A supplier of drives for small robots and packaging machines sells under its own name and has its motors built by a contract motor maker. Its customers need an AC servo motor for one machine axis that still knows its position after a power cut and holds the load when power fails. It bolts to a gearbox whose oil reaches the shaft, gets washed down, and has no fan. Fitters tighten M6 screws with ISO 7089 washers from behind the flange. Both cables, 4 to 6.5 mm thick, leave toward the shaft end and can be changed without opening the motor.

The machine fixes these faces: flange 80 mm square; pilot 70 h7, 3 mm high; four 7 mm holes on a 90 mm circle; shaft 19 h6, its tip 35 mm before the flange, with a 6 × 6 × 25 key and an M6 thread 20 mm deep.

The maker has no hand winding and cannot solder on its final line. Volume is 200,000 a year.

| Need | Target or limit |
|---|---|
| Output | 750 W; 2.39 N m at 3,000 rpm |
| Peaks | 8.37 N m for 2 s; 7,000 rpm |
| Drive | 220 V, 5.5 A; 16.9 A peak |
| Load at shaft tip | 392 N across, 147 N along |
| Bearing life, full side load, 3,000 rpm | 15,000 h |
| Holding, 24 V off | 3.2 N m, at most 1° of play |
| Position | Absolute, 23 bits a turn, turns counted |
| Rotor inertia | At most 1.0 kg cm² |
| Room behind mounting face | 160 long, 90 wide, 115 high, with plugs |
| Mass | At most 3.2 kg |
| Sealing | IP67, except at the shaft |
| Insulation | Class F; distances to IEC 61800-5-1 |

---

## What the ratings ask

At 3,000 rpm, 2.39 N m × 314 rad/s is 751 W, so the magnets can drive the shaft directly.

The side load acts 46.5 mm before the middle of the front bearing, and the bearings stand 107.2 mm apart. The front one carries 392 × 153.7 / 107.2 = 562 N, the rear one 170 N. Peak torque pulls on the stator's rim with 8.37 / 0.037 = 226 N.

## Where brake, encoder and plugs go

| Choice | Taken | Alternative, and why it loses |
|---|---|---|
| Brake | Between winding and rear bearing | Behind the rear bearing, its 28 mm moves the encoder disc from 7 to 35 mm behind that bearing's face |
| Plugs | On top, glands forward | On the rear face, a 21 mm plug makes 141.5 mm into 163 mm, over the limit |
| Stator | Twelve separate wound teeth | A one-piece ring must be wound through slot mouths of about 3 mm, and the needle's lane costs copper |
| Rotor | 38.5 mm across, 40 mm long | 44 × 31 mm gives the same torque at equal shear, but 31 % more inertia in the active part, which brings the total to just under the limit, with no slack |
| Fixed bearing | Rear | With the front one fixed, 107 mm × 11 × 10⁻⁶ × 60 K moves the encoder disc 0.07 mm |

## Getting the torque out of 80 mm

Each tooth carries 92 turns of 0.6 mm wire. That is 26 mm² of copper in a coil side of 37 mm², or 70 %, so the turns must nest. Two coils in series and two branches in parallel give 1.3 ohms and 37 V per 1,000 rpm between lines. Cold torque at 4.4 A is √3 × 37 / 104.7 × 4.4 = 2.69 N m; magnets about 9 % weaker at 100 °C leave 2.45. Copper loss is 3 × 4.4² × 0.65 = 38 W cold.

Ten poles in twelve slots cog every 6°. Two rows of magnets, turned 3° against each other, cancel most of it. The core's key lies 1.5° off a pole, so one sheet serves both rows when the second pack is turned over.

At 7,000 rpm a 3.7 g magnet pulls outward with about 35 N. The 0.25 mm glass wrap then carries about 11 MPa. The running gap is 19.7 − 19.25 = 0.45 mm.

## Holding a steel ring in an aluminium body

The ring has 0.09 mm of grip. At 100 °C the housing outgrows it by 74 × 11 × 10⁻⁶ × 80 = 0.065 mm, which leaves too little to trust. A 3 mm spring pin in the top tooth's back groove therefore takes the 226 N alone.

The wall is 3 mm thick in the middle of the flats and 1.9 mm in the corners. These are cut away along the whole body, to make room for a 12 mm washer and a key at the M6 screws. The body's own M4 screws stand in a pinwheel beside these corners.

## Shaft, bearings and oil

A 6004 sits in front and a 6002 behind. A retainer clamps the rear outer ring; a wave spring preloads the front one with 98 N and lets it float. Bending at the front bearing is 392 × 46.5 / 785 = 23 MPa. Side load bows the shaft by less than 0.01 mm at the rotor.

The oil seal's lip runs on a pressed-on hardened sleeve, 24 mm across, so the shaft can stay soft C45. Whether the lip keeps the oil out is to be tested. The sleeve also backs the front bearing's inner ring. Its seat on the shaft begins 4.5 mm before the flange, which leaves 30.5 mm of the 19 mm shaft end for a coupling.

## Holding still, and knowing where

A bought spring-applied brake grips when its 24 V drops. Its disc slides on a 23 mm square hub with 0.08 mm of play. The flats touch 8.8 mm from their middle, so the shaft rocks 2 × 0.04 / 8.8 rad = 0.5°.

The encoder is a bought kit without bearings. One cut bores the rear bearing's seat and the register that centres the encoder. Its turn counter needs a battery in the cable.

## Cables that unplug

Each plug is a shell over a socket, held by two M2 screws. Phase pins are rated 20 A against 16.9 A peak, and earth mates first by 0.8 mm. The encoder plug sits to one side and its gland leans 12° outward, so its cable passes the power plug. Three phase leads and two brake leads share one slot in the housing; earth ends under a screw of its own.

## Pieces at 200,000 a year

| Pieces | Material | Process, and what it asks |
|---|---|---|
| Front and rear shields, encoder cover | A380 | Die-cast with draft; seats and joints turned |
| Housing | 6061-T6 | Extruded, so one section throughout; bored from the front |
| Stator and rotor sheets | Electrical steel M400-50A | Stamped; pegs interlock them in the die |
| End insulators, lead guard, sockets | PET-GF30 V0, class F | Moulded in a hot tool, 0.6° draft |
| Plug shells | PA6-GF30 V0 | Moulded; gland thread tapped |
| Slot liners, phase insulators | PET film with aramid paper, class F | Die-cut |
| Labels | PET | Die-cut |
| Terminal pins | Brass C260, tinned | Cut from wire and pointed |
| Connection board | FR4 of class F (FR5) | Four layers; makes the star |
| Shaft | C45 | Turned, milled, knurled, ground |
| Seal sleeve | 100Cr6 | Turned, hardened, ground |
| Brake hub | Sintered steel | Pressed, sintered, bore reamed |
| Bearing retainer | S355 | Stamped, tapped |
| Balance plates | Aluminium 5052-H32 | Stamped; metal to drill in balancing |
| Gaskets | NBR | Moulded with bead and grommet |

Bearings, brake, encoder, magnets, wire, seals, contacts, glands and screws are bought.

## Building it round a strong magnet

1. Wind the teeth by machine, close the ring, and solder board and leads on the bench, off the final line.
2. Shrink the ring into the heated housing and pin it. Snap the crimped pins into the power socket while both ends are open.
3. Screw on the rear end, with bearing and brake already in it.
4. Guide the rotor in between a mandrel in its M6 thread and a centre in its tail, which keep it off the teeth. The front shield follows.
5. Fit oil seal, encoder, cover and plugs.

Four M3 screws open the encoder for service. The winding is shrunk and glued in, so it is not replaceable.

## Check against the brief

| Target | Verdict |
|---|---|
| 2.39 N m, 750 W | Missed for lasting duty: with the seal's friction and heat, an estimated 2.15 N m. Stack and magnets must grow longer, by how much the heat has to show; there are 18.5 mm to spare, but at about 31 g a millimetre the mass limit allows only 10, less what a longer brake takes, and inertia and back-EMF rise |
| 8.37 N m peak | To be tested; estimates with hot magnets run from 8.2 to 8.45, so the longer stack must first lift the lowest above 8.37 |
| 7,000 rpm | To be tested: back-EMF is 259 V against 220 V, and more with a longer stack, so the drive must weaken the field; the buyer has yet to say whether it can |
| Drive current | Met at rated torque: 5.5 A gives 2.45 × 5.5 / 4.4 = 3.06 N m hot; peak as above |
| Shaft loads | Met: 23 MPa in bending, or 70 with a threefold notch, against about 250 for C45 in reversed bending |
| Bearing life | Met by calculation: (9,400 / 562)³ × 10⁶ / 180,000 = 26,000 h in front, about 20,000 with allowances. Full inward thrust as well cuts the rear bearing to about 9,000 h, short of 15,000; if the buyer, yet to be asked, runs both together, it must become a 6202 |
| Holding | Missed when power fails in mid-move: the brake holds, and is not for stopping from speed, so a load can drop. It must be a type rated for emergency stops from 7,000 rpm. A load that pulls with 2.39 N m leaves it 0.81 N m to slow down with, so it must take about four times the energy of rotor and load, which has yet to be worked out from the load's inertia, and may have to be longer. At rest the need is met, with 3.2 N m by the brake's rating and 0.5° of play at the hub, unless the bought armature adds another 0.5°; the order must rule that out and make 3.2 N m the least torque, warm and worn |
| Position | Met by the encoder's rating of 23 bits, while the battery lasts; its life, and how the count survives a cable change, have yet to be worked out |
| Inertia | Estimated 0.80 kg cm² with the 40 mm stack; to be tested |
| Room | Met with the present stack and brake: 141.5 of 160 mm long, 80.2 of 90 wide over the label, 100.5 of 115 high |
| Mass | Estimated 2.88 kg before stack and brake grow; to be weighed |
| IP67 | To be tested; O-rings are squeezed from 1.5 to 1.2 mm. In wash-down the blackened screws rust and must become stainless; IP67 leaves out jets, so ask the buyer about them |
| Class F | Met in the winding by the materials' ratings: wire, soaking resin, end insulators, lead guard, sockets, board, and the laminate of slot liners and phase insulators are all bought for 155 °C. The plugs' shells and inserts, of PA6-GF30 and PBT-GF30, are not; they sit outside the housing, off the winding. The brake's coil and PA6 lead plug, inside it, must be ordered for class F too. Plain PET film is normally class B, 130 °C, which is 25 K short, and ordinary PBT-GF30 and FR4 fall short too. The laminate of aramid paper and polyester film costs more |
| IEC 61800-5-1 | Met in the power socket: 3.8 mm between phases (2.5 needed), 6.7 mm from phase to 24 V (5.5 needed). In the winding, the 2 mm from wire to iron must be checked against the standard, then tested |
| Machine faces, cables | Met: pilot 69.97 to 70.00 mm, shaft 18.987 to 19.000 mm, the rest as fixed; glands take 4 to 6.5 mm. Whether the gearbox clears the 20 mm seat and the 24 mm sleeve, which stand out past the pilot, is an open question to the buyer |
| M6 access | Missed with a screw off centre: a centred 12 mm washer clears the body by only 0.1 mm, and a screw can sit 0.5 mm off centre, so the corners must be cut deeper and their wall worked out again |

The model that follows still has the 40 mm stack, the brake that only holds, its PA6 lead plug, the blackened screws and the shallow corners. I won't release it until all of these are changed.

design.py (build123d, millimetres) builds the pieces and their assembly, and ends with product, the parts list, where each made piece names the folder of its shop programs. Its other words: bodies: what moves as one, the first standing still; joins: how the copies of a body hold; joints: a tree, each at 0 in the pose drawn; cables: drawn only; order: each copy with the way it comes from, and how far; show: about six seconds of the product at work; stands: false if it is held, hung or bolted down; mounted: what a wall, door or bench holds; in_place: wound, tied or threaded where it sits; yearly: how many are made in a year; spec: the ratings, loads, sizes and flows of such a product; drives: what moves each axis; tools: tool points with their payload; tolerances: datums, sizes and fits that matter, by piece. Part 1 of 3:

FILE: design.py
"""AC servo motor: 750 W, 2.39 N m, 3,000 rpm, 80 mm flange, with oil seal, holding brake and absolute encoder.

Pieces on the motor's axis have Z along it, from the flange toward the rear, and Y up.
Plugs, sockets and gaskets have Z up and their gland toward -Y.
"""

from math import asin, cos, degrees, radians, sin, tan

from build123d import *


# Standard faces: 80 mm servo flange (pilot 70 h7, four holes of 7 on 90), shaft end 19 h6 x 35, key 6 x 6 x 25 to DIN 6885 AB
FRAME, FLANGE_T, FLANGE_R, FLANGE_BEVEL = 80, 7.5, 7, 0.8
PILOT_D, PILOT_H = 69.98, 3
PILOT_BAND, END_BAND = [-0.01, 0.02], [-0.003, 0.01]  # h7 and h6; a band lies so far under and over the size as drawn
MOUNT_CIRCLE, MOUNT_D, MOUNT_BEVEL = 90, 7, 0.4
END_D, END_L, END_BEVEL = 18.99, 35, 1.2
END_THREAD, END_THREAD_L = 6, 20
KEY_W, KEY_L, KEY_FLOOR, KEY_GRIP = 6, 25, 6, 0.02  # the keyway is P9

# Body
PLAIN_LENGTH, BRAKE_SECTION = 107.3, 34.2
LENGTH = PLAIN_LENGTH + BRAKE_SECTION
COVER_L, SHIELD_T = 19.3, 5.2
COVER_AT = LENGTH - COVER_L
SHIELD_AT = COVER_AT - SHIELD_T
HOUSING_L = SHIELD_AT - FLANGE_T
LAND, RELIEF_R, EDGE_R = 25, 8.5, 3  # half width of the flat sides; the corners are relieved for M6 bolts with ISO 7089 washers
TIE = (21.5, 35.5)  # the body screws stand in a pinwheel, one beside each corner
TIE_D, TIE_HOLE, TIE_DEPTH, TIE_DRILL_L = 4, 4.5, 13, 15.5
NOTCH_W, NOTCH_DEPTH, NOTCH_BEVEL = 8.2, 4.3, 0.3
COVER_SCREW = (-TIE[0], TIE[1])
COVER_HOLE, COVER_NOTCH_DEPTH = 3.4, 5.8
RAMP_W, RAMP_L, RAMP_DEPTH = 11.6, 10.5, 1.4
OUTER_DRAFT, INNER_DRAFT, COVER_DRAFT, PLASTIC_DRAFT = 1.8, 3.5, 1.2, 0.6
SHUT_OFF = 5  # the lean of faces on which the halves of a mould shut
STOCK, LEAD_IN, SHORT_LEAD_IN = 0.4, 0.5, 0.3  # machining stock on castings; chamfers of bores and spigots
PITCH = {2: 0.4, 3: 0.5, 4: 0.7, 6: 1, 10: 1}

# Housing bore, spigots and O-rings
STATOR_D, REAR_BORE, RAW_BORE = 74, 73.4, 71.4
SPIGOT_PLAY, FRONT_SPIGOT_L, REAR_SPIGOT_L = 0.04, 5.5, 7
CORD, SQUEEZED, GROOVE_W, GROOVE_AT = 1.5, 1.2, 2, 1.5
BODY_RING_D, COVER_RING_D = 71, 68
COVER_PILOT_H, COVER_PILOT_WALL, COVER_WALL = 2.5, 2, 2.7
COVER_CORE_AT, COVER_CORE_D, COVER_CORE_L, COVER_LEAD_L = (21, 34.6), 4, 11, 8.4
POCKET_R, RIB_T, CAST_FILLET = 33.4, 2.6, 1.5

# Bearings (bore, outside, width, inner ring's outside), seal and spring
FRONT_BEARING, REAR_BEARING = (20, 42, 12, 27), (15, 32, 9, 20.4)
SEAT_GRIP, SEAT_PLAY = 0.012, 0.02
JOURNAL_BAND, SEAT_BAND = [-0.01, 0], [-SEAT_PLAY, 0.005]  # journals lie within k6, seats are H7
FRONT_BEARING_AT = 5.5
FRONT_BEARING_END = FRONT_BEARING_AT + FRONT_BEARING[2]
ENCODER_AT, REAR_LIP_T = COVER_AT + COVER_PILOT_H, 1.5
REAR_BEARING_END = ENCODER_AT - REAR_LIP_T
REAR_BEARING_AT = REAR_BEARING_END - REAR_BEARING[2]
REAR_SEAT_L = REAR_BEARING[2] - 0.3  # with its width of 0/-0.12, the outer ring stands 0.13 to 0.35 proud, so the retainer always clamps it
SPRING_OD, SPRING_ID, SPRING_T, SPRING_WAVES, SPRING_FREE, SPRING_ROOM = 41.6, 34.8, 0.46, 4, 3.05, 2  # 98 N as fitted
SPRING_DRAWN = SPRING_ROOM + 0.3
SEAL_D, SEAL_W, SEAL_GRIP, SLEEVE_D, SLEEVE_L = 35, 5, 0.2, 24, 9
SLEEVE_GRIP, SLEEVE_BAND = 0.016, [-0.009, 0]  # the hardened ring is always tight on its journal
SEAL_FLOOR, FRONT_LIP_D, REAR_LIP_D = 2.5, 31, 28
FRONT_BOSS_R, FRONT_BOSS_TIP_R, FRONT_POCKET_FLOOR, FRONT_RIBS = 25, 22.8, 0.5, 8
REAR_BOSS_R, REAR_WEB, RECESS_D, ENCODER_SEAT_R = 19.8, 3, 49, 24
RETAINER_OD, RETAINER_ID, RETAINER_T, RETAINER_SCREW_R, M3_HOLE = 48, 28, 2.5, 20.8, 3.4

# Stator: twelve wound teeth
# 92 turns of 0.6 wire a coil, two coils in series, two branches a phase: 1.3 ohms and 37 V per 1,000 rpm between lines, cold.
# U, V, W in that order turn the shaft forward, as the encoder counts: anticlockwise, seen from its end.
TEETH, SHEET_T, STACK_L, STACK_AT = 12, 0.5, 40, 24.5
SHEETS = round(STACK_L / SHEET_T)
STACK_END = STACK_AT + STACK_L
TOOTH_ANGLE = 360 / TEETH
STATOR_GRIP, BORE_R = 0.09, 19.7  # with the housing at 100 C, 0.02 of the grip is left
# A pin through the housing stands in the groove of the top tooth; it alone bears the 226 N of the peak torque
STATOR_PIN_D, STATOR_PIN_L, STATOR_PIN_AT, STATOR_PIN_SUNK, BACK_GROOVE_W, BACK_GROOVE_R = 3, 4, 61, 0.3, 3.05, 35.5
TOOTH_W, TIP_W, SLOT_IN, SLOT_OUT, SHEET_R = 6.2, 7.4, 21, 32.7, 0.25
TONGUE_AT, TONGUE_R, PEG_AT, PEG_D, PEG_L = 35.6, 0.7, 33.9, 1.6, 2
LOCK_D, LOCK_H, LOCK_GRIP, TOOTH_LOCKS = 1.2, 0.25, 0.01, [(0, 23), (0, 30)]  # half-sheared pegs interlock the sheets in the die
LINER_T, LINER_OVER, LINER_LEG, LINER_LIP = 0.25, 1.75, 2.2, 2.5  # 2 or more along the film from wire to iron
BARRIER, BARRIER_R = (12.8, 50), 27.4  # the film between two coils
SADDLE_H, CHEEK_W, CHEEK_T, CHEEK_H, BLOCK_R, BLOCK_W, BLOCK_H, POST_W, POST_H = 2.5, 10, 1, 5, 36, 17, 6.8, 4, 8
COIL_R = SADDLE_H - LINER_OVER
COIL_BUILD, COIL_GAP, WIRE_D = (2.1, 4.85), 0.5, 0.6
PIN_D, PIN_R, PIN_ANGLE, PIN_L, PIN_DEPTH, PIN_GRIP, PIN_POINT = 1, 34.4, 7.5, 7.5, 3.5, 0.01, 0.2
BOARD_OD, BOARD_ID, BOARD_T, PIN_HOLE, LEAD_HOLE, LEAD_PAD_R = 72.4, 40, 1.6, 1.2, 1.3, 26.5
BOARD_AT = STACK_END + POST_H
GUARD_AT = BOARD_AT + BOARD_T
GUARD_ROOM, GUARD_LID, GUARD_RIM, GUARD_TUBE, GUARD_L, GUARD_HOLE = 1.4, 1, 0.8, 1.1, 7.3, 3.6
GUARD_FILLET, GUARD_EASE, GATE_RELIEF = GUARD_LID / 2, 0.2, 0.5
GUARD_FLAT_R = BOARD_OD / 2 - GATE_RELIEF
GUARD_PEG_D, GUARD_PEG_PLAY, GUARD_PEG_R, GUARD_PEG_ANGLES = 1.9, 0.1, 28, (90, 240)
TAPE_T, TAPE_W = 0.15, POST_H + BOARD_T + GUARD_ROOM + GUARD_LID
LEAD_PADS = {"U": PIN_ANGLE - TOOTH_ANGLE, "V": PIN_ANGLE, "W": PIN_ANGLE + TOOTH_ANGLE}

# Rotor: ten poles in two rows, turned against each other by half a cogging period
POLES, SKEW = 10, 3
CORE_FLAT, CORE_BORE, CORE_GRIP, CORE_RIB, CORE_HOLE_R, CORE_HOLE_D = 16, 22, 0.02, 0.5, 13.5, 2.5  # on a straight knurl
CORE_KEY_W, CORE_KEY_PLAY, CORE_KEY_R, CORE_KEYWAY_R, CORE_LOCKS = 3, 0.04, 10.2, 10.05, 5
MAGNET_W, MAGNET_T, MAGNET_EDGE, MAGNET_L = 9.6, 3, 1.6, STACK_L / 2
WRAP_T = 0.25
BALANCE_D, BALANCE_T = 37, 2
COLLAR_D, WAIST_D = 24, 20
CORE_SEAT_END = STACK_END + BALANCE_T + 1

# Brake
BRAKE_D, BRAKE_SCREW_R, BRAKE_THREAD_L = 66, 28, 10
FIELD_L, BRAKE_GAP, ARMATURE_T, DISC_T, END_PLATE_T, DISC_D = 18, 0.2, 4, 3.5, 2.5, 52
BRAKE_AT = SHIELD_AT - REAR_SPIGOT_L
BRAKE_SPIGOT_L, BRAKE_HEADER_R, BRAKE_HEADER_ANGLE = 1.3, 28.5, 215
HUB_AT, HUB_L, HUB_BORE, HUB_SQUARE, HUB_D, HUB_LAND = 78, 12, 17, 23, 29, 0.2
HUB_GRIP, HUB_WAY_D, DISC_PLAY = 0.016, 16.97, 0.08  # the sintered hub is pressed on lightly, H6/n5; the braked shaft has 0.5 degrees of play
HUB_SEAT_BAND = [-0.004, 0.004]  # n5
HUB_KEY_W, HUB_KEY_L, HUB_KEY_AT, HUB_KEY_SUNK, HUB_KEYWAY = 5, 10, 79, 3, 2.3  # key 5 x 5 x 10 to DIN 6885 A
HUB_KEYWAY_R = 0.3  # the corners of the hub's keyway are rounded above the key
CLIP_T, CLIP_GROOVE_D, CLIP_GROOVE_W, CLIP_GROOVE_AT = 1, 16.2, 1.1, HUB_AT + HUB_L + 0.1  # circlip 17 x 1 to DIN 471

# Encoder
ENCODER_D, ENCODER_H, ENCODER_BOARD_T, EAR_T, ENCODER_SCREW_R = 35, 9, 1.2, 2, 20.3
ENCODER_SPIGOT_L, ENCODER_PLAY, ENCODER_THREAD_L = 1.2, 0.02, 7
HEADER, HUB_ACCESS_D, DUST_CAP_H = (7, 12), 10, 2.4
TAIL_D, TAIL_FLAT, TAIL_THREAD_L = 8.98, 4, 9
TAIL_FLAT_AT, TAIL_END, ENCODER_HUB_END = REAR_BEARING_END + 0.9, ENCODER_AT + 4.7, ENCODER_AT + 7.2

# Keyed plugs on the leads of brake and encoder: width and pitch
BRAKE_LEAD_PLUG, ENCODER_LEAD_PLUG = (4.4, 2), (9, 1.25)
LEAD_PLUG_T, LEAD_PLUG_IN, LEAD_PLUG_OUT, LEAD_PLUG_GRIP, HEADER_L, HEADER_H = 2, 2.8, 1.7, 0.03, 4, 3.4

# Sockets: each contact snaps into a chamber from below, and the shroud guides the plug 7 before a pin meets it
SHROUD_H, SHROUD_LEAD, SOCKET_WALL, SOCKET_FLOOR, SOCKET_PLAY, PARTITION, KEY_CORNER = 11, 0.6, 1.2, 1.5, 0.2, 0.8, 1.2
CRIMP_AT, WEB_AT, WEB_END, CONTACT_PLAY, FLAG_L, FLAG_AT = 1, 3.6, 4.5, 0.1, 4, 1.4
LANCE_L, LANCE_T, LANCE_OUT, LANCE_SUNK = 3, 0.1, 0.3, 0.05  # long and thin, so that the lances spring back behind the web
PHASE_PIN, EARTH_PIN, SIGNAL_PIN = (1.6, 2.4, 10), (1.6, 2.4, 10.8), (0.8, 1.25, 10)  # pin, crimp barrel, height of the tip: earth mates first
POWER_ROOM, SIGNAL_ROOM = (21.5, 24, 0), (16.4, 9.9, 0.75)  # inside the shells: width, depth, middle
# Least way through air and along plastic, to IEC 61800-5-1: 3.8 between phases (2.5 needed), 6.7 from a phase to the 24 V pins (5.5 needed)
WAY, BRAKE_WAY, SIGNAL_WAY, EARTH_APART, BRAKE_PITCH, SIGNAL_PITCH = (3.6, 3.6), (2.8, 4.8), (13.6, 2.7), 7.1, 2, 1.8
INSIDE_X, INSIDE_Y = (size / 2 - SOCKET_PLAY - SOCKET_WALL for size in POWER_ROOM[:2])
PHASES_AT = [(WAY[0] / 2 - INSIDE_X + k * (WAY[0] + PARTITION), INSIDE_Y - WAY[1] / 2) for k in range(3)]
EARTH_AT = (PHASES_AT[0][0], PHASES_AT[0][1] - EARTH_APART)
BRAKE_WAY_AT = (INSIDE_X - BRAKE_WAY[0] / 2, INSIDE_Y - BRAKE_WAY[1] / 2)
SIGNAL_WAY_AT = (0, SIGNAL_ROOM[2] + SIGNAL_ROOM[1] / 2 - SOCKET_PLAY - SOCKET_WALL - SIGNAL_WAY[1] / 2)
BRAKE_PINS_AT = [(BRAKE_WAY_AT[0], BRAKE_WAY_AT[1] + side * BRAKE_PITCH / 2) for side in (-1, 1)]
SIGNALS_AT = [(k * SIGNAL_PITCH, SIGNAL_WAY_AT[1]) for k in range(-3, 4)]

# Plugs
PLUG_TOP, PLUG_R, PLUG_HOLE, PLUG_NOTCH_W, ROOF_R = 1.8, 1.5, 2.3, 4.6, 0.5
GASKET_T, GASKET_FITTED, BEAD_AT, BEAD_W, BEAD_H, GROMMET_T, GROMMET_PLAY = 0.9, 0.8, 0.6, 0.8, 0.2, 0.8, 0.2
GLAND_D, GLAND_DROP, GLAND_AF, GLAND_ROUND, NECK_L = 10, 8, 14, 15, 3.5  # cable gland M10 x 1
GLAND_THREAD_L, GLAND_HEX_L, NUT_L, NUT_HEX_L, NUT_THREAD_D, NUT_MOUTH, GLAND_BORE = 7, 3, 12, 5, 12, 9.6, 7
PAD_Y = 39.3  # milled seat of the encoder plug
POWER = dict(
    at=(4, 69, FRAME + GASKET_FITTED), size=(25.5, 28), high=17.5, wings=(41, 14.5), room=POWER_ROOM,
    screws=[(-16.5, 0), (16.5, 0)], seat=14.2, screw_l=18, gland=(-4.9, -16),
    cored=[(x, y) for x in (-15.9, 15.9) for y in (-4.7, 4.7)], core=(6.6, 2.4),
    shroud=EARTH_APART + WAY[1] + 2 * SOCKET_WALL, foot=None, socket_screws=[(-2.6, 2.3), (7, 2.3)], slot=(20.4, 6.4, 8.7), grommet=3.2,
    chambers=[*((at, WAY) for at in (EARTH_AT, *PHASES_AT)), (BRAKE_WAY_AT, BRAKE_WAY)],
    contacts=[(EARTH_AT, EARTH_PIN), *((at, PHASE_PIN) for at in PHASES_AT), *((at, SIGNAL_PIN) for at in BRAKE_PINS_AT)],
    insert_screw=(0, 2.2), boss=((0, 2.2), (4, 4)), entries=([side * x for side in (-1, 1) for x in (3.8, 6.2, 8.6)], 2),
)
SIGNAL = dict(
    at=(-11.3, 132.5, FRAME / 2 + PAD_Y + GASKET_FITTED), size=(27.4, 15), high=20.4, wings=None, room=SIGNAL_ROOM,
    screws=[(-10.9, 4.7), (10.9, -4.7)], seat=16.2, screw_l=20, gland=(-2.8, -12),
    cored=[(-11.2, -2.2), (11.2, 2.2)], core=(2.4, 7.4),
    shroud=SIGNAL_WAY[1] + 2 * SOCKET_WALL, foot=(12.8, 4.4), socket_screws=[(-4.3, -1.8), (4.3, -1.8)], slot=(14, 5, 3), grommet=12,
    chambers=[(SIGNAL_WAY_AT, SIGNAL_WAY)], contacts=[(at, SIGNAL_PIN) for at in SIGNALS_AT],
    insert_screw=(4.8, -2.2), boss=((6, -2.8), (6, 4.6)), entries=([x for x, _ in SIGNALS_AT], 1.2),
)
FIELD_SIZE, FIELD_AT = (7.5, 4, 0.2), (6.8, 5)  # sunk marking field on the power plug
DIMPLE_D, DIMPLE_DEPTH, DIMPLE_AT = 0.9, 0.2, (0, 4.3)  # in the end of its right wing
GLAND_CORE_L, GLAND_TAP_L = 9, 10.5
RIB_W, RIB_OUT, BOSS_H, BOSS_HOLE = 1.8, 1.6, 3.5, 1.25
NOSE_AT, NOSE_PLAY, INSERT_GAP, INSERT_PLAY, INSERT_TAB, INSERT_HOLE, FUNNEL = 6.9, 0.2, 0.2, 0.05, (3.4, 1), 1.8, 0.35
INSERT_SCREW_D, INSERT_SCREW_L = 1.6, 4
EARTH, LUG_T, LUG_REACH, LUG_ROOM, WASHER_T = (7.4, -8.3), 0.8, 7.5, 6.6, 0.4  # under the power plug, in front of its socket, where the wall is thick enough to keep the screw's tip off the stator
M2_DEPTH, M2_DRILL_L, THROUGH_WALL, COVER_SLOT_DEPTH = 3.6, 4.2, 7, 14

# Labels: size, and where their middle lies across and along the body
LABEL_T, LABEL_R = 0.2, 1.5
RATING_PLATE, RATING_PLATE_AT = (58, 39.5), (1.5, 51)
WARNING_LABEL, WARNING_LABEL_AT = (33, 17.5), (4.5, 27)

LOW = (Align.CENTER, Align.CENTER, Align.MIN)
HIGH = (Align.CENTER, Align.CENTER, Align.MAX)


def turned(point, angle):
    """A point of the XY plane, turned about Z."""
    x, y, a = *point, radians(angle)
    return x * cos(a) - y * sin(a), x * sin(a) + y * cos(a)


def pattern(point, count=4, start=0):
    return [turned(point, start + k * 360 / count) for k in range(count)]


def section(points):
    """The half section through (radius, z) points, for a revolve about Z."""
    with BuildSketch(Plane.XZ) as half:
        with BuildLine():
            Polyline(points, close=True)
        make_face()
    return half.sketch


def rounded_polygon(corners):
    """A face through (x, y, radius) corners."""
    with BuildSketch() as face:
        with BuildLine():
            Polyline([c[:2] for c in corners], close=True)
        make_face()
        for x, y, radius in corners:
            if radius:
                fillet(face.vertices().sort_by_distance((x, y, 0))[0], radius)
    return face.sketch


def drafted(sketch, start, end, angle):
    """Each face of a sketch, drawn from one height to another; it narrows by the draft angle on its way."""
    base, solids = Plane((0, 0, start), z_dir=(0, 0, 1 if end > start else -1)), []
    for face in sketch.faces():
        with BuildPart() as prism:
            extrude(Pos(0, 0, start) * face, abs(end - start), dir=base.z_dir)
            draft([side for side in prism.faces() if abs(side.normal_at().Z) < 0.5], base, angle)
        solids.append(prism.solid())
    return solids


def slope(height, angle):
    return height * tan(radians(angle))


def tap_drill(d):
    return d - PITCH[d]


def tapped_hole(d, thread_l, drill_l):
    """A blind tapped hole that goes down from z = 0."""
    core = tap_drill(d) / 2
    with BuildPart() as hole:
        revolve(section([(0, 0), (d / 2, 0), (d / 2, -thread_l), (core, -thread_l), (core, -drill_l), (0, -drill_l - slope(core, 31))]), Axis.Z)
    return hole.part


def on_top(plug, point, start):
    """Where a point of a plug's plan lies on top of a piece that starts at that station: X and Z."""
    return -plug["at"][0] - point[0], plug["at"][1] + point[1] - start


def top_plane(height):
    """A plane on top of the body, whose x and y are a piece's X and -Z."""
    return Plane((0, height, 0), x_dir=(1, 0, 0), z_dir=(0, 1, 0))


BODY_CORNERS = [(*turned(p, a), r) for a in range(0, 360, 90) for p, r in (((FRAME / 2, LAND), EDGE_R), ((LAND, LAND), RELIEF_R), ((LAND, FRAME / 2), EDGE_R))]
MOUNT_HOLES = pattern((MOUNT_CIRCLE / 2, 0), start=45)
BRAKE_SCREWS = pattern((0, BRAKE_SCREW_R), 3, 60)
RETAINER_SCREWS = pattern((0, RETAINER_SCREW_R), 3, 60)
ENCODER_SCREWS = pattern((0, ENCODER_SCREW_R), 3)
COIL_PINS = [turned((0, PIN_R), side * PIN_ANGLE) for side in (-1, 1)]  # start and end of a coil
LEAD_HOLES = [turned((0, LEAD_PAD_R), angle) for angle in LEAD_PADS.values()]
GUARD_PEGS = [turned((0, GUARD_PEG_R), angle) for angle in GUARD_PEG_ANGLES]


# ---------------------------------------------------------------- body

def spigot_profile(bore, length):
    """A spigot for that bore with its O-ring groove and lead-in, from its root outward: (radius, distance)."""
    r, floor = (bore - SPIGOT_PLAY) / 2, bore / 2 - SQUEEZED
    return [(r, 0), (r, GROOVE_AT), (floor, GROOVE_AT), (floor, GROOVE_AT + GROOVE_W), (r, GROOVE_AT + GROOVE_W), (r, length - LEAD_IN), (r - LEAD_IN, length)]


def front_shield_casting():
    seat, spigot_end = FRONT_BEARING[1] / 2 - STOCK, FLANGE_T + FRONT_SPIGOT_L
    lip, spring_seat = FRONT_LIP_D / 2 - STOCK, FRONT_BEARING_AT - SPRING_ROOM + STOCK
    pilot, seal, spigot = PILOT_D / 2 + STOCK, SEAL_D / 2 - STOCK, STATOR_D / 2 + STOCK
    with BuildPart() as casting:
        with BuildSketch(Plane.XY.offset(FLANGE_T + STOCK)):
            RectangleRounded(FRAME, FRAME, FLANGE_R)
        extrude(amount=-FLANGE_T - 2 * STOCK, taper=OUTER_DRAFT)
        revolve(section([
            (0, -PILOT_H), (pilot, -PILOT_H), (pilot + slope(PILOT_H, INNER_DRAFT), 0), (spigot + slope(FRONT_SPIGOT_L, INNER_DRAFT), FLANGE_T),
            (spigot, spigot_end), (FRONT_BOSS_R - 0.2, spigot_end), (FRONT_BOSS_TIP_R, FRONT_BEARING_END), (0, FRONT_BEARING_END)]), Axis.Z)
        # Cored bores of seal and bearing
        revolve(section([
            (0, -PILOT_H), (seal, -PILOT_H), (seal - slope(PILOT_H + SEAL_FLOOR, INNER_DRAFT), SEAL_FLOOR - STOCK), (lip - 0.1, SEAL_FLOOR - STOCK), (lip, spring_seat),
            (seat - slope(FRONT_BEARING_END - spring_seat, INNER_DRAFT), spring_seat), (seat, FRONT_BEARING_END), (0, FRONT_BEARING_END)]), Axis.Z, mode=Mode.SUBTRACT)
        # Pockets between the ribs
        with BuildSketch(Plane.XY.offset(spigot_end)) as pockets:
            Circle(POCKET_R)
            Circle(FRONT_BOSS_R, mode=Mode.SUBTRACT)
            with PolarLocations(POCKET_R, FRONT_RIBS):
                Rectangle(POCKET_R, RIB_T, mode=Mode.SUBTRACT)
            fillet(pockets.vertices(), 2.2)
        extrude(amount=FRONT_POCKET_FLOOR - spigot_end, taper=INNER_DRAFT, mode=Mode.SUBTRACT)
        fillet(casting.edges().filter_by_position(Axis.Z, FRONT_POCKET_FLOOR - 0.01, FRONT_POCKET_FLOOR + 0.01), 1)
        # Notches for the screw heads
        with BuildSketch(Plane.XY.offset(-STOCK)):
            with PolarLocations(0, 4), Locations((TIE[0], TIE[1] + NOTCH_W)):
                SlotCenterToCenter(2 * NOTCH_W, NOTCH_W, rotation=90)
        extrude(amount=NOTCH_DEPTH + STOCK, taper=INNER_DRAFT, mode=Mode.SUBTRACT)
        with BuildSketch(Plane.XY.offset(-STOCK)):
            with Locations(MOUNT_HOLES):
                Circle(MOUNT_D / 2 - STOCK)
        extrude(amount=FLANGE_T + 2 * STOCK, taper=INNER_DRAFT, mode=Mode.SUBTRACT)
    return casting.part


# Turned faces of the front shield, as (radius, z)
FRONT_PILOT = [(PILOT_D / 2 - LEAD_IN, -PILOT_H), (PILOT_D / 2, LEAD_IN - PILOT_H), (PILOT_D / 2, 0)]
FRONT_SPIGOT = [(r, FLANGE_T + z) for r, z in spigot_profile(STATOR_D, FRONT_SPIGOT_L)]
SEAL_BORE = [(SEAL_D / 2 + LEAD_IN, -PILOT_H), (SEAL_D / 2, LEAD_IN - PILOT_H), (SEAL_D / 2, SEAL_FLOOR), (FRONT_LIP_D / 2, SEAL_FLOOR)]
FRONT_SEAT_R = (FRONT_BEARING[1] + SEAT_PLAY) / 2
FRONT_SEAT = [(FRONT_SEAT_R + LEAD_IN, FRONT_BEARING_END), (FRONT_SEAT_R, FRONT_BEARING_END - LEAD_IN),
              (FRONT_SEAT_R, FRONT_BEARING_AT - SPRING_ROOM), (FRONT_LIP_D / 2, FRONT_BEARING_AT - SPRING_ROOM)]


def make_front_shield():
    casting = front_shield_casting()
    with BuildPart() as shield:
        add(casting)
        revolve(section([*FRONT_PILOT, (FRAME, 0), (FRAME, -PILOT_H)]), Axis.Z, mode=Mode.SUBTRACT)
        revolve(section([*FRONT_SPIGOT, (FRAME, FLANGE_T + FRONT_SPIGOT_L), (FRAME, FLANGE_T)]), Axis.Z, mode=Mode.SUBTRACT)
        revolve(section([(0, -PILOT_H), *SEAL_BORE, *FRONT_SEAT[::-1], (0, FRONT_BEARING_END)]), Axis.Z, mode=Mode.SUBTRACT)
        # A chamfer runs round the flange's face
        inset = FLANGE_BEVEL + PILOT_H
        with BuildSketch(Plane.XY.offset(-PILOT_H)):
            RectangleRounded(FRAME - 2 * inset, FRAME - 2 * inset, FLANGE_R - inset)
        extrude(amount=PILOT_H + FRONT_BEARING_END, taper=-45, mode=Mode.INTERSECT)
        # and round the notches
        with BuildSketch():
            with PolarLocations(0, 4), Locations((TIE[0], TIE[1] + NOTCH_W)):
                SlotCenterToCenter(2 * NOTCH_W, NOTCH_W + 2 * NOTCH_BEVEL, rotation=90)
        extrude(amount=2 * NOTCH_BEVEL, taper=45, mode=Mode.SUBTRACT)
        with Locations(Plane(origin=(0, 0, 0), x_dir=(1, 0, 0), z_dir=(0, 0, -1))), Locations(MOUNT_HOLES):
            CounterSinkHole(MOUNT_D / 2, MOUNT_D / 2 + MOUNT_BEVEL, FRAME, 90)
        with Locations(pattern(TIE)):
            Hole(TIE_HOLE / 2)
    return shield.part


BORE_LEAD = (0.5, 0.87)  # 30 degree lead-in for the O-rings: across, along
BLIND_M2 = tapped_hole(2, M2_DEPTH, M2_DRILL_L)


def under_power_plug(*points):
    """Points of the power plug's plan, on the housing's top plane."""
    return [(x, -z) for x, z in (on_top(POWER, point, FLANGE_T) for point in points)]


def make_housing():
    (across, along), port = BORE_LEAD, tapped_hole(TIE_D, TIE_DEPTH, TIE_DRILL_L)
    with BuildPart() as housing:
        extrude(rounded_polygon(BODY_CORNERS), HOUSING_L, dir=(0, 0, 1))
        # The stator's seat ends at a shoulder
        revolve(section([
            (0, 0), (STATOR_D / 2 + across, 0), (STATOR_D / 2, along), (STATOR_D / 2, STACK_END - FLANGE_T), (REAR_BORE / 2, STACK_END - FLANGE_T),
            (REAR_BORE / 2, HOUSING_L - along), (REAR_BORE / 2 + across, HOUSING_L), (0, HOUSING_L)]), Axis.Z, mode=Mode.SUBTRACT)
        # Screw ports are drilled and tapped in both ends
        with Locations(pattern(TIE)), Locations(Rot(180, 0, 0), Pos(0, 0, HOUSING_L)):
            add(port, mode=Mode.SUBTRACT)
        # Lead slot, tapped holes and the hole of the stator's pin lie under the power plug; the holes outside the gasket's bead stay blind
        length, width, offset = POWER["slot"]
        with BuildSketch(top_plane(FRAME / 2)):
            with Locations(under_power_plug((0, offset))):
                SlotOverall(length, width)
            with Locations(under_power_plug(*POWER["socket_screws"])):
                Circle(2 / 2)
            with Locations(under_power_plug(EARTH)):
                Circle(3 / 2)
            with Locations((0, FLANGE_T - STATOR_PIN_AT)):
                Circle(STATOR_PIN_D / 2)
        extrude(amount=-THROUGH_WALL, mode=Mode.SUBTRACT)
        with Locations(top_plane(FRAME / 2)), Locations(under_power_plug(*POWER["screws"])):
            add(BLIND_M2, mode=Mode.SUBTRACT)
    return housing.part


# Levels in the rear shield: the encoder's seat, the bearing's shoulder, and the floor of the recess for retainer and brake
ENCODER_SEAT, REAR_SHOULDER = ENCODER_AT - SHIELD_AT, REAR_BEARING_END - SHIELD_AT
RECESS_FLOOR = REAR_SHOULDER - REAR_SEAT_L


def rear_shield_casting():
    front, rear, top = -REAR_SPIGOT_L - STOCK, SHIELD_T + STOCK, ENCODER_SEAT + STOCK
    spigot, pilot, ring = REAR_BORE / 2 + STOCK, COVER_RING_D / 2 + STOCK, COVER_RING_D / 2 - COVER_PILOT_WALL
    recess, seat, lip = RECESS_D / 2 - STOCK, REAR_BEARING[1] / 2 - STOCK, REAR_LIP_D / 2 - STOCK
    floor, shoulder, floor_of_pockets = RECESS_FLOOR - STOCK, REAR_SHOULDER - STOCK, SHIELD_T - REAR_WEB
    with BuildPart() as casting:
        add(drafted(rounded_polygon(BODY_CORNERS), -STOCK, rear, OUTER_DRAFT))
        revolve(section([(0, front), (spigot, front), (spigot + slope(REAR_SPIGOT_L, INNER_DRAFT), 0), (pilot + 0.2, SHIELD_T), (pilot, top), (0, top)]), Axis.Z)
        # The heads of the brake's screws lie in a trough between the encoder's seat and the cover's pilot
        revolve(section([(ENCODER_SEAT_R, top), (ENCODER_SEAT_R + 0.2, SHIELD_T), (ring - 0.2, SHIELD_T), (ring, top)]), Axis.Z, mode=Mode.SUBTRACT)
        # Pockets between six ribs, which carry the screw bosses
        with BuildSketch(mode=Mode.PRIVATE) as pockets:
            Circle(POCKET_R)
            Circle(REAR_BOSS_R, mode=Mode.SUBTRACT)
            with PolarLocations(POCKET_R, 6, 30):
                Rectangle(POCKET_R, RIB_T, mode=Mode.SUBTRACT)
            with Locations(RETAINER_SCREWS + ENCODER_SCREWS):
                Circle(2.8, mode=Mode.SUBTRACT)
            with PolarLocations(BRAKE_SCREW_R, 3, 30):
                Rectangle(POCKET_R - REAR_BOSS_R + 6, 7, mode=Mode.SUBTRACT)
            fillet(pockets.vertices(), CAST_FILLET)
        add(drafted(pockets.sketch, front, floor_of_pockets, INNER_DRAFT), mode=Mode.SUBTRACT)
        fillet(casting.edges().filter_by_position(Axis.Z, floor_of_pockets - 0.01, floor_of_pockets + 0.01), 0.8)
        # Cored recess, bearing seat and lip
        revolve(section([
            (0, front), (recess, front), (recess - slope(floor - front, INNER_DRAFT), floor), (seat, floor), (seat - slope(REAR_SEAT_L, INNER_DRAFT), shoulder),
            (lip, shoulder), (lip - 0.2, top), (0, top)]), Axis.Z, mode=Mode.SUBTRACT)
        with BuildSketch(Plane.XY.offset(SHIELD_T)):
            with Locations(BRAKE_SCREWS):
                Circle(TIE_HOLE / 2 - 0.1)
        extrude(amount=front - SHIELD_T, taper=INNER_DRAFT, mode=Mode.SUBTRACT)
    return casting.part


# Turned faces of the rear shield, as (radius, z)
REAR_SPIGOT = [(r, -z) for r, z in spigot_profile(REAR_BORE, REAR_SPIGOT_L)]
COVER_PILOT_R = (COVER_RING_D - SPIGOT_PLAY) / 2
REAR_PILOT = [(COVER_PILOT_R - LEAD_IN, ENCODER_SEAT), (COVER_PILOT_R, ENCODER_SEAT - LEAD_IN), (COVER_PILOT_R, SHIELD_T)]
REAR_SEAT_R = (REAR_BEARING[1] + SEAT_PLAY) / 2
# The brake's register, the bearing's seat and the lip, whose bore centres the encoder, are one cut
REAR_SEAT = [(RECESS_D / 2 + SHORT_LEAD_IN, -REAR_SPIGOT_L), (RECESS_D / 2, SHORT_LEAD_IN - REAR_SPIGOT_L), (RECESS_D / 2, RECESS_FLOOR),
             (REAR_SEAT_R + LEAD_IN, RECESS_FLOOR), (REAR_SEAT_R, RECESS_FLOOR + LEAD_IN), (REAR_SEAT_R, REAR_SHOULDER), (REAR_LIP_D / 2, REAR_SHOULDER)]
REGISTER_LEAD = [(REAR_LIP_D / 2, ENCODER_SEAT - SHORT_LEAD_IN), (REAR_LIP_D / 2 + SHORT_LEAD_IN, ENCODER_SEAT)]


def make_rear_shield():
    casting, blind = rear_shield_casting(), tapped_hole(3, ENCODER_THREAD_L, ENCODER_THREAD_L + 1.5)
    front, top = -REAR_SPIGOT_L, ENCODER_SEAT + 1
    with BuildPart() as shield:
        add(casting)
        revolve(section([*REAR_SPIGOT, (0, front), (0, front - 1), (FRAME, front - 1), (FRAME, 0)]), Axis.Z, mode=Mode.SUBTRACT)
        revolve(section([*REAR_PILOT, (FRAME, SHIELD_T), (FRAME, top), (0, top), (0, ENCODER_SEAT)]), Axis.Z, mode=Mode.SUBTRACT)
        revolve(section([(0, front), *REAR_SEAT, *REGISTER_LEAD, (0, ENCODER_SEAT)]), Axis.Z, mode=Mode.SUBTRACT)
        with Locations(pattern(TIE) + BRAKE_SCREWS):
            Hole(TIE_HOLE / 2)
        with Locations(pattern(COVER_SCREW)):
            Hole(3 / 2)
        with Locations(RETAINER_SCREWS):
            Hole(M3_HOLE / 2)
        with Locations((0, 0, ENCODER_SEAT)), Locations(ENCODER_SCREWS):
            add(blind, mode=Mode.SUBTRACT)
    return shield.part


def cover_body():
    with BuildPart() as body:
        add(drafted(rounded_polygon(BODY_CORNERS), -STOCK, COVER_L, COVER_DRAFT))
        fillet(body.edges().group_by(Axis.Z)[-1], 0.8)
    return body.part


def corner_notches(screw, width):
    """Clears the four corners that hold a screw's head, open to both sides."""
    side = 1 if screw[0] > 0 else -1
    with BuildSketch() as notches:
        with PolarLocations(0, 4), Locations((screw[0] + side * width / 2, screw[1] + width / 2)):
            RectangleRounded(2 * width, 2 * width, width / 2 - 0.5)
    return notches.sketch


def screw_slots():
    """The room over the heads of the rear shield's screws."""
    return drafted(corner_notches(TIE, NOTCH_W), -STOCK, NOTCH_DEPTH, INNER_DRAFT)


def encoder_cover_casting():
    body, depth, mouth = cover_body(), COVER_L - COVER_WALL, COVER_RING_D / 2 - STOCK
    with BuildPart() as casting:
        add(body)
        with BuildSketch(Plane.XY.offset(-STOCK)):
            Circle(mouth)
        extrude(amount=depth + STOCK, taper=2.5, mode=Mode.SUBTRACT)
        fillet(casting.edges().filter_by_position(Axis.Z, depth - 0.01, depth + 0.01), CAST_FILLET)
        # Slots over the heads of the rear shield's screws, and notches for the cover's own
        add(screw_slots(), mode=Mode.SUBTRACT)
        add(drafted(corner_notches(COVER_SCREW, NOTCH_W), COVER_L, COVER_L - COVER_NOTCH_DEPTH, INNER_DRAFT), mode=Mode.SUBTRACT)
        # The corners are cored, above the slots and as a lead for the screw holes
        for point, start, depth in ((COVER_CORE_AT, NOTCH_DEPTH, COVER_CORE_L), (COVER_SCREW, -STOCK, COVER_LEAD_L)):
            with BuildSketch(Plane.XY.offset(start)):
                with Locations(pattern(point)):
                    Circle(COVER_CORE_D / 2)
            extrude(amount=depth, taper=INNER_DRAFT, mode=Mode.SUBTRACT)
        # A ramp in the middle of each side
        foot = FRAME / 2 - slope(COVER_L - RAMP_L, COVER_DRAFT)
        with BuildSketch(Plane.XZ):
            Polygon((foot, COVER_L - RAMP_L), (FRAME / 2 + 1, COVER_L - RAMP_L), (FRAME / 2 + 1, COVER_L), (FRAME / 2 - RAMP_DEPTH, COVER_L), align=None)
            mirror(about=Plane.YZ)
        extrude(amount=RAMP_W / 2, both=True, mode=Mode.SUBTRACT)
    return casting.part


COVER_BORE = [(COVER_RING_D / 2 + GROOVE_W, 0), (COVER_RING_D / 2 + GROOVE_W, SQUEEZED), (COVER_RING_D / 2 + 0.3, SQUEEZED),
              (COVER_RING_D / 2, SQUEEZED + 0.3), (COVER_RING_D / 2, COVER_PILOT_H + 0.5), (COVER_RING_D / 2 - 1, COVER_PILOT_H + 0.5)]
PAD_FROM = -SIGNAL["at"][0] - SIGNAL["size"][0] / 2 - 0.3


def make_encoder_cover():
    casting = encoder_cover_casting()
    with BuildPart() as cover:
        add(casting)
        revolve(section([(0, -1), (FRAME, -1), (FRAME, 0), *COVER_BORE, (0, COVER_BORE[-1][1])]), Axis.Z, mode=Mode.SUBTRACT)
        with Locations(pattern(COVER_SCREW)):
            Hole(COVER_HOLE / 2)
        # Seat, lead slot and tapped holes of the encoder plug
        with Locations((PAD_FROM, PAD_Y, 0)):
            Box(FRAME / 2, 1, COVER_L, align=Align.MIN, mode=Mode.SUBTRACT)
        length, width, offset = SIGNAL["slot"]
        x, z = on_top(SIGNAL, (0, offset), COVER_AT)
        with BuildSketch(top_plane(PAD_Y)):
            with Locations((x, -z)):
                SlotOverall(length, width)
        extrude(amount=-COVER_SLOT_DEPTH, mode=Mode.SUBTRACT)
        for point in SIGNAL["screws"] + SIGNAL["socket_screws"]:
            x, z = on_top(SIGNAL, point, COVER_AT)
            with Locations(top_plane(PAD_Y)), Locations((x, -z)):
                add(BLIND_M2, mode=Mode.SUBTRACT)
    return cover.part


def make_bearing_retainer():
    """A stiff ring that clamps the rear bearing's outer ring against the shield's lip; its screws take 0.5 N m"""
    with BuildPart() as retainer:
        with BuildSketch():
            Circle(RETAINER_OD / 2)
            Circle(RETAINER_ID / 2, mode=Mode.SUBTRACT)
            with Locations(RETAINER_SCREWS):
                Circle(3 / 2, mode=Mode.SUBTRACT)
        extrude(amount=RETAINER_T)
    return retainer.part


def make_label(size):
    with BuildPart() as label:
        with BuildSketch():
            RectangleRounded(*size, LABEL_R)
        extrude(amount=LABEL_T)
    return label.part


# ---------------------------------------------------------------- stator

def tooth_face():
    """One twelfth of the ring: yoke with tongue and groove, tooth and tip. The groove in its back takes the winder's chuck, and the housing's pin."""
    half, outer = TOOTH_ANGLE / 2, (STATOR_D + STATOR_GRIP) / 2
    with BuildSketch() as tooth:
        Circle(outer)
        Polygon((0, 0), turned((0, FRAME), -half), turned((0, FRAME), half), align=None, mode=Mode.INTERSECT)
        Rectangle(FRAME, 2 * SLOT_OUT, mode=Mode.SUBTRACT)
        Rectangle(TOOTH_W, SLOT_OUT, align=(Align.CENTER, Align.MIN))
        Rectangle(TIP_W, SLOT_IN, align=(Align.CENTER, Align.MIN))
        Circle(BORE_R, mode=Mode.SUBTRACT)
        with Locations((0, BACK_GROOVE_R)):
            Rectangle(BACK_GROOVE_W, FRAME, align=(Align.CENTER, Align.MIN), mode=Mode.SUBTRACT)
        fillet(tooth.vertices().filter_by(lambda v: abs(v.X) < TIP_W / 2 + 0.1), SHEET_R)
        with Locations(turned((0, TONGUE_AT), half)):
            Circle(TONGUE_R)
        with Locations(turned((0, TONGUE_AT), -half)):
            Circle(TONGUE_R, mode=Mode.SUBTRACT)
        with Locations((0, PEG_AT)):
            Circle(PEG_D / 2, mode=Mode.SUBTRACT)
    return tooth.sketch


def make_lamination(face, locks):
    """Its pegs are pressed into the pits of the next sheet, so that a pack leaves the die in one piece."""
    with BuildPart() as lamination:
        extrude(face, SHEET_T)
        with Locations(locks):
            Cylinder(LOCK_D / 2, LOCK_H, align=LOW, mode=Mode.SUBTRACT)
            with Locations((0, 0, SHEET_T)):
                Cylinder((LOCK_D + LOCK_GRIP) / 2, LOCK_H, align=LOW)
    return lamination.part


def make_end_lamination(face, locks):
    """Pierced where the others have pegs: it parts one pack from the next."""
    with BuildPart() as lamination:
        extrude(face, SHEET_T)
        with Locations(locks):
            Hole(LOCK_D / 2)
    return lamination.part


def make_stator_lamination():
    return make_lamination(tooth_face(), TOOTH_LOCKS)


def make_stator_end_lamination():
    return make_end_lamination(tooth_face(), TOOTH_LOCKS)


def make_end_insulator():
    """A saddle between two cheeks; the outer one holds the pins, and its post carries the board."""
    with BuildPart() as insulator:
        with BuildSketch(Plane.XZ.offset(-SLOT_IN + 0.5)) as saddle:
            Rectangle(TOOTH_W, SADDLE_H, align=(Align.CENTER, Align.MIN))
            fillet(saddle.vertices().group_by(Axis.Y)[-1], COIL_R - LINER_T)
        extrude(amount=SLOT_IN - SLOT_OUT - 1)
        with BuildSketch(mode=Mode.PRIVATE) as cheek:
            with Locations((0, SLOT_IN - CHEEK_T / 2)):
                RectangleRounded(CHEEK_W, CHEEK_T, 0.3)
        add(drafted(cheek.sketch, 0, CHEEK_H, PLASTIC_DRAFT))
        with BuildSketch(mode=Mode.PRIVATE) as block:
            Circle(BLOCK_R)
            with Locations((0, SLOT_OUT)):
                Rectangle(BLOCK_W, FRAME, align=(Align.CENTER, Align.MIN), mode=Mode.INTERSECT)
            fillet(block.vertices(), 0.5)
        add(drafted(block.sketch, 0, BLOCK_H, PLASTIC_DRAFT))
        with BuildSketch(Plane.XY.offset(BLOCK_H)):
            with Locations((0, PEG_AT)):
                RectangleRounded(POST_W, 2, 0.5)
        extrude(amount=POST_H - BLOCK_H, taper=PLASTIC_DRAFT)
        with Locations((0, PEG_AT)):
            Cylinder(PEG_D / 2 - 0.02, PEG_L, align=HIGH)
        with Locations((0, 0, BLOCK_H)), Locations(COIL_PINS):
            Hole((PIN_D - PIN_GRIP) / 2, PIN_DEPTH)
    return insulator.part


def make_slot_liner():
    """Film that lines tip, flank and yoke on one side of a tooth. Its lip is folded up round the wound coil's corner, and so closes the slot's floor."""
    x, half, tip = TOOTH_W / 2, TOOTH_ANGLE / 2, SLOT_OUT - LINER_LIP

    def lip(y, depth=0):
        return slope(y, half) - (LINER_T / 2 + depth) / cos(radians(half)), y

    channel = rounded_polygon([
        (x + LINER_LEG, SLOT_IN, 0), (x + LINER_LEG, SLOT_IN + LINER_T, 0), (x + LINER_T, SLOT_IN + LINER_T, LINER_T), (x + LINER_T, SLOT_OUT - LINER_T, LINER_T),
        (*lip(SLOT_OUT - LINER_T, LINER_T), LINER_T), (*lip(tip, LINER_T), 0), (*lip(tip), 0), (*lip(SLOT_OUT), 2 * LINER_T),
        (x, SLOT_OUT, 2 * LINER_T), (x, SLOT_IN, 2 * LINER_T)])
    with BuildPart() as liner:
        extrude(channel, STACK_L / 2 + LINER_OVER, both=True)
    return liner.part


def make_phase_insulator():
    """A strip of film that parts two coils; it is slid in between their liners' lips, down to the yoke."""
    with BuildPart() as film:
        with BuildSketch():
            RectangleRounded(*BARRIER, LEAD_IN)
        extrude(amount=LINER_T)
    return film.part


def make_coil():
    """The winding as one body, which fills the half slots; its two ends are wrapped round the pins."""
    width, length = TOOTH_W + 2 * LINER_T, STACK_L + 2 * SADDLE_H
    with BuildPart() as coil:
        for radius, build in zip((SLOT_IN + COIL_GAP, SLOT_OUT - COIL_GAP), COIL_BUILD):
            with BuildSketch(Plane.XZ.offset(-radius)):
                RectangleRounded(width + 2 * build, length + 2 * build, COIL_R + build)
        loft(ruled=True)
        with BuildSketch(Plane.XZ):
            RectangleRounded(width, length, COIL_R)
        extrude(amount=-FRAME, mode=Mode.SUBTRACT)
        with BuildSketch(Plane.XY.offset(STACK_L / 2 + BLOCK_H)):
            with Locations(COIL_PINS):
                Circle(PIN_D / 2 + WIRE_D)
            with Locations([(x * 0.85, SLOT_OUT - COIL_GAP + 0.5) for x, _ in COIL_PINS]):
                Rectangle(WIRE_D, 2.4)
            with Locations(COIL_PINS):
                Circle(PIN_D / 2 + 0.02, mode=Mode.SUBTRACT)
        extrude(amount=WIRE_D)
    return coil.part


PIN_PROFILE = [(0, 0), (PIN_D / 2 - PIN_POINT, 0), (PIN_D / 2, PIN_POINT), (PIN_D / 2, PIN_L - PIN_POINT), (PIN_D / 2 - PIN_POINT, PIN_L), (0, PIN_L)]


def make_terminal_pin():
    with BuildPart() as pin:
        revolve(section(PIN_PROFILE), Axis.Z)
    return pin.part


def make_connection_board():
    with BuildPart() as board:
        with BuildSketch():
            Circle(BOARD_OD / 2)
            Circle(BOARD_ID / 2, mode=Mode.SUBTRACT)
            with PolarLocations(0, TEETH), Locations(COIL_PINS):
                Circle(PIN_HOLE / 2, mode=Mode.SUBTRACT)
            with Locations(LEAD_HOLES):
                Circle(LEAD_HOLE / 2, mode=Mode.SUBTRACT)
            with Locations(GUARD_PEGS):
                Circle((GUARD_PEG_D + GUARD_PEG_PLAY) / 2, mode=Mode.SUBTRACT)
        extrude(amount=BOARD_T)
    return board.part


def guard_face(inset=0):
    """The guard's plan; the gate's scar lies on a flat, clear of the tape."""
    with BuildSketch() as plan:
        Circle(BOARD_OD / 2 - inset)
        with Locations((0, inset - GUARD_FLAT_R)):
            Rectangle(FRAME, FRAME, align=(Align.CENTER, Align.MAX), mode=Mode.SUBTRACT)
    return plan.sketch


def make_lead_guard():
    """A lid over the board's solder joints. Its tube reaches the brake, and so shuts the leads' slack off from rotor and hub"""
    bore, top, lean = BOARD_ID / 2, GUARD_ROOM + GUARD_LID, slope(GUARD_L, PLASTIC_DRAFT)
    outline, room = guard_face(), guard_face(GUARD_RIM)
    with BuildPart() as guard:
        extrude(outline, top)
        fillet(guard.edges().group_by(Axis.Z)[-1], GUARD_FILLET + GUARD_RIM)
        extrude(room, GUARD_ROOM, mode=Mode.SUBTRACT)
        # The rim's foot is eased round the solder pads
        chamfer(guard.faces().sort_by(Axis.Z)[0].inner_wires()[0].edges(), GUARD_EASE)
        revolve(section([(0, 0), (bore + GUARD_TUBE, 0), (bore + GUARD_TUBE, top), (bore + GUARD_TUBE - lean, GUARD_L), (0, GUARD_L)]), Axis.Z)
        with Locations((0, 0, GUARD_ROOM)), Locations(GUARD_PEGS):
            Cylinder(GUARD_PEG_D / 2, GUARD_ROOM + BOARD_T, align=HIGH)
        chamfer(guard.edges().group_by(Axis.Z)[0], SHORT_LEAD_IN)
        # Rim, tube and pegs run into the lid with a radius
        under, over = (guard.faces().filter_by(Plane.XY).filter_by_position(Axis.Z, z - 0.01, z + 0.01)[0] for z in (GUARD_ROOM, top))
        fillet([*under.edges(), *over.inner_wires()[0].edges()], GUARD_FILLET)
        Cone(bore + lean, bore, GUARD_L, align=LOW, mode=Mode.SUBTRACT)
        with Locations(LEAD_HOLES):
            Hole(GUARD_HOLE / 2)
    return guard.part

# ---------------------------------------------------------------- rotor

# The shaft's steps, from the tip: diameter, and the station at which each ends
SHAFT_STEPS = [
    (END_D, FRONT_BEARING_AT - SLEEVE_L - 1), (FRONT_BEARING[0] + SEAT_GRIP, FRONT_BEARING_END), (COLLAR_D, STACK_AT - BALANCE_T), (CORE_BORE + CORE_GRIP, CORE_SEAT_END),
    (WAIST_D, HUB_AT), (HUB_BORE + HUB_GRIP, CLIP_GROOVE_AT + CLIP_GROOVE_W / 2), (HUB_WAY_D, REAR_BEARING_AT), (REAR_BEARING[0] + SEAT_GRIP, REAR_BEARING_END - 0.3), (TAIL_D, TAIL_END)]
STEP_BEVEL = 0.3


def shaft_profile():
    """The outline from tip to tail as (radius, z), with a lead-in on each step."""
    points = [(END_D / 2 - END_BEVEL, -END_L), (END_D / 2, END_BEVEL - END_L)]
    for (d, z), (after, _) in zip(SHAFT_STEPS, SHAFT_STEPS[1:]):
        low = abs(after - d) / 2 < 2 * STEP_BEVEL  # a low step is all lead-in
        bevel = abs(after - d) / 2 if low else STEP_BEVEL / 2 if z == REAR_BEARING_AT else STEP_BEVEL
        step = [(d / 2, z), (after / 2 - bevel, z), (after / 2, z + bevel)] if after > d else [(d / 2, z - bevel), (d / 2 - bevel, z), (after / 2, z)]
        points += step[::2] if low else step
    return points + [(TAIL_D / 2, TAIL_END - LEAD_IN), (TAIL_D / 2 - LEAD_IN, TAIL_END)]


END_DRILL_L, TAIL_DRILL_L = END_THREAD_L + 3, TAIL_THREAD_L + 2.5
HUB_KEY_FLOOR = HUB_BORE / 2 - HUB_KEY_SUNK
CORE_KEYWAY_AT = STACK_AT - BALANCE_T + STEP_BEVEL
CORE_KEYWAY_L = CORE_SEAT_END + CORE_KEY_W - CORE_KEYWAY_AT


def key_face(width, length, square_end=0):
    """A key's plan on the YZ plane, from z = 0; a square end may run on by that much from the round end's centre."""
    with BuildSketch(Plane.YZ) as plan:
        with Locations((0, length / 2)):
            SlotOverall(length, width, rotation=90)
        if square_end:
            with Locations((0, width / 2)):
                Rectangle(width, square_end, align=(Align.CENTER, Align.MAX))
    return plan.sketch


def make_shaft():
    end_hole, tail_hole = tapped_hole(END_THREAD, END_THREAD_L, END_DRILL_L), tapped_hole(4, TAIL_THREAD_L, TAIL_DRILL_L)
    with BuildPart() as shaft:
        revolve(section([(0, -END_L), *shaft_profile(), (0, TAIL_END)]), Axis.Z)
        with Locations(Location((0, 0, -END_L), (180, 0, 0))):
            add(end_hole, mode=Mode.SUBTRACT)
        with Locations((0, 0, TAIL_END)):
            add(tail_hole, mode=Mode.SUBTRACT)
        extrude(Pos(KEY_FLOOR, 0, -END_L) * key_face(KEY_W - KEY_GRIP, KEY_L, KEY_W), KEY_W, dir=(1, 0, 0), mode=Mode.SUBTRACT)
        extrude(Pos(HUB_KEY_FLOOR, 0, HUB_KEY_AT) * key_face(HUB_KEY_W - KEY_GRIP, HUB_KEY_L), HUB_KEY_W, dir=(1, 0, 0), mode=Mode.SUBTRACT)
        extrude(Pos(CORE_KEYWAY_R, 0, CORE_KEYWAY_AT) * key_face(CORE_KEY_W, CORE_KEYWAY_L), CORE_KEY_W, dir=(1, 0, 0), mode=Mode.SUBTRACT)
        with BuildSketch(Plane.XY.offset(CLIP_GROOVE_AT)):
            Circle(WAIST_D / 2)
            Circle(CLIP_GROOVE_D / 2, mode=Mode.SUBTRACT)
        extrude(amount=CLIP_GROOVE_W, mode=Mode.SUBTRACT)
        # A flat clocks the encoder's hub
        with Locations((TAIL_FLAT, 0, TAIL_FLAT_AT)):
            Box(2, TAIL_D, 10, align=(Align.MIN, Align.CENTER, Align.MIN), mode=Mode.SUBTRACT)
    return shaft.part


def make_key():
    plan = key_face(KEY_W, KEY_L, KEY_W / 2)
    with BuildPart() as key:
        extrude(plan, KEY_W, dir=(1, 0, 0))
        chamfer(key.edges().group_by(Axis.X)[-1], STEP_BEVEL)
    return key.part


def make_brake_key():
    plan = key_face(HUB_KEY_W, HUB_KEY_L)
    with BuildPart() as key:
        extrude(plan, HUB_KEY_W, dir=(1, 0, 0))
    return key.part


SLEEVE_BORE = FRONT_BEARING[0] + SEAT_GRIP - SLEEVE_GRIP


def make_seal_sleeve():
    """The hard track of the oil seal; it also backs the front bearing's inner ring."""
    with BuildPart() as sleeve:
        Cylinder(SLEEVE_D / 2, SLEEVE_L, align=LOW)
        Hole(SLEEVE_BORE / 2)
        chamfer(sleeve.edges().filter_by(GeomType.CIRCLE), STEP_BEVEL)
    return sleeve.part


CORE_HOLES = pattern((CORE_HOLE_R, 0), POLES, SKEW / 2)
CORE_LOCKS_AT = pattern((CORE_HOLE_R, 0), CORE_LOCKS, SKEW / 2 + 180 / POLES)


def core_face():
    """Ten flats, with a low rib between each two magnets and a lightening hole under each.
    The key in the bore lies half the skew off a pole, so that the second pack, turned over, has the whole skew"""
    seat = MAGNET_W / 2 + 0.05
    flat = ((CORE_FLAT + CORE_RIB, -seat), (CORE_FLAT, -seat), (CORE_FLAT, seat), (CORE_FLAT + CORE_RIB, seat))
    outline = rounded_polygon([(*turned(p, SKEW / 2 + k * 360 / POLES), 0) for k in range(POLES) for p in flat])
    with BuildSketch() as core:
        add(outline)
        Circle(CORE_BORE / 2, mode=Mode.SUBTRACT)
        with Locations((CORE_KEY_R, 0)):
            RectangleRounded(CORE_KEY_W, CORE_KEY_W - CORE_KEY_PLAY, SHEET_R, align=(Align.MIN, Align.CENTER))
        with Locations(CORE_HOLES):
            Circle(CORE_HOLE_D / 2, mode=Mode.SUBTRACT)
    return core.sketch


def make_rotor_lamination():
    return make_lamination(core_face(), CORE_LOCKS_AT)


def make_rotor_end_lamination():
    return make_end_lamination(core_face(), CORE_LOCKS_AT)


def make_magnet():
    """Loaf-shaped, for a field that is nearly a sine"""
    edge = CORE_FLAT + MAGNET_EDGE
    with BuildPart() as magnet:
        with BuildSketch():
            with BuildLine():
                Polyline((edge, MAGNET_W / 2), (CORE_FLAT, MAGNET_W / 2), (CORE_FLAT, -MAGNET_W / 2), (edge, -MAGNET_W / 2))
                ThreePointArc((edge, -MAGNET_W / 2), (CORE_FLAT + MAGNET_T, 0), (edge, MAGNET_W / 2))
            make_face()
        extrude(amount=MAGNET_L)
    return magnet.part


def make_ring(outside, inside, length):
    with BuildPart() as ring:
        Cylinder(outside / 2, length, align=LOW)
        Hole(inside / 2)
    return ring.part


def make_rotor_wrap():
    return make_ring(2 * (CORE_FLAT + MAGNET_T + WRAP_T), 2 * (CORE_FLAT + MAGNET_T), STACK_L)


def make_stator_tape():
    """Wound round the coil pins and over the rims of board and guard, whose joint it seals"""
    return make_ring(BOARD_OD + 2 * TAPE_T, BOARD_OD, TAPE_W)


def make_balance_plate():
    return make_ring(BALANCE_D, CORE_BORE, BALANCE_T)


def hub_face(play=0):
    with BuildSketch() as square:
        Rectangle(HUB_SQUARE + play, HUB_SQUARE + play, rotation=45)
        Circle((HUB_D + play) / 2, mode=Mode.INTERSECT)
    return square.sketch


def hub_compact(bore):
    square, top = hub_face(), hub_face(-2 * HUB_LAND)
    with BuildPart() as hub:
        extrude(square, HUB_L - LEAD_IN)
        extrude(Pos(0, 0, HUB_L - LEAD_IN) * top, LEAD_IN, taper=45)
        Hole(bore / 2)
        with BuildSketch():
            RectangleRounded(HUB_BORE / 2 + HUB_KEYWAY, HUB_KEY_W + 0.01, HUB_KEYWAY_R, align=(Align.MIN, Align.CENTER))
        extrude(amount=HUB_L, mode=Mode.SUBTRACT)
    return hub.part


def make_brake_hub():
    """Keyed and pressed on, between a shoulder and a circlip; the brake's disc slides on its square"""
    compact = hub_compact(HUB_BORE)
    with BuildPart() as hub:
        add(compact)
        Cone(HUB_BORE / 2 + LEAD_IN, HUB_BORE / 2 - LEAD_IN, 2 * LEAD_IN, align=LOW, mode=Mode.SUBTRACT)
    return hub.part
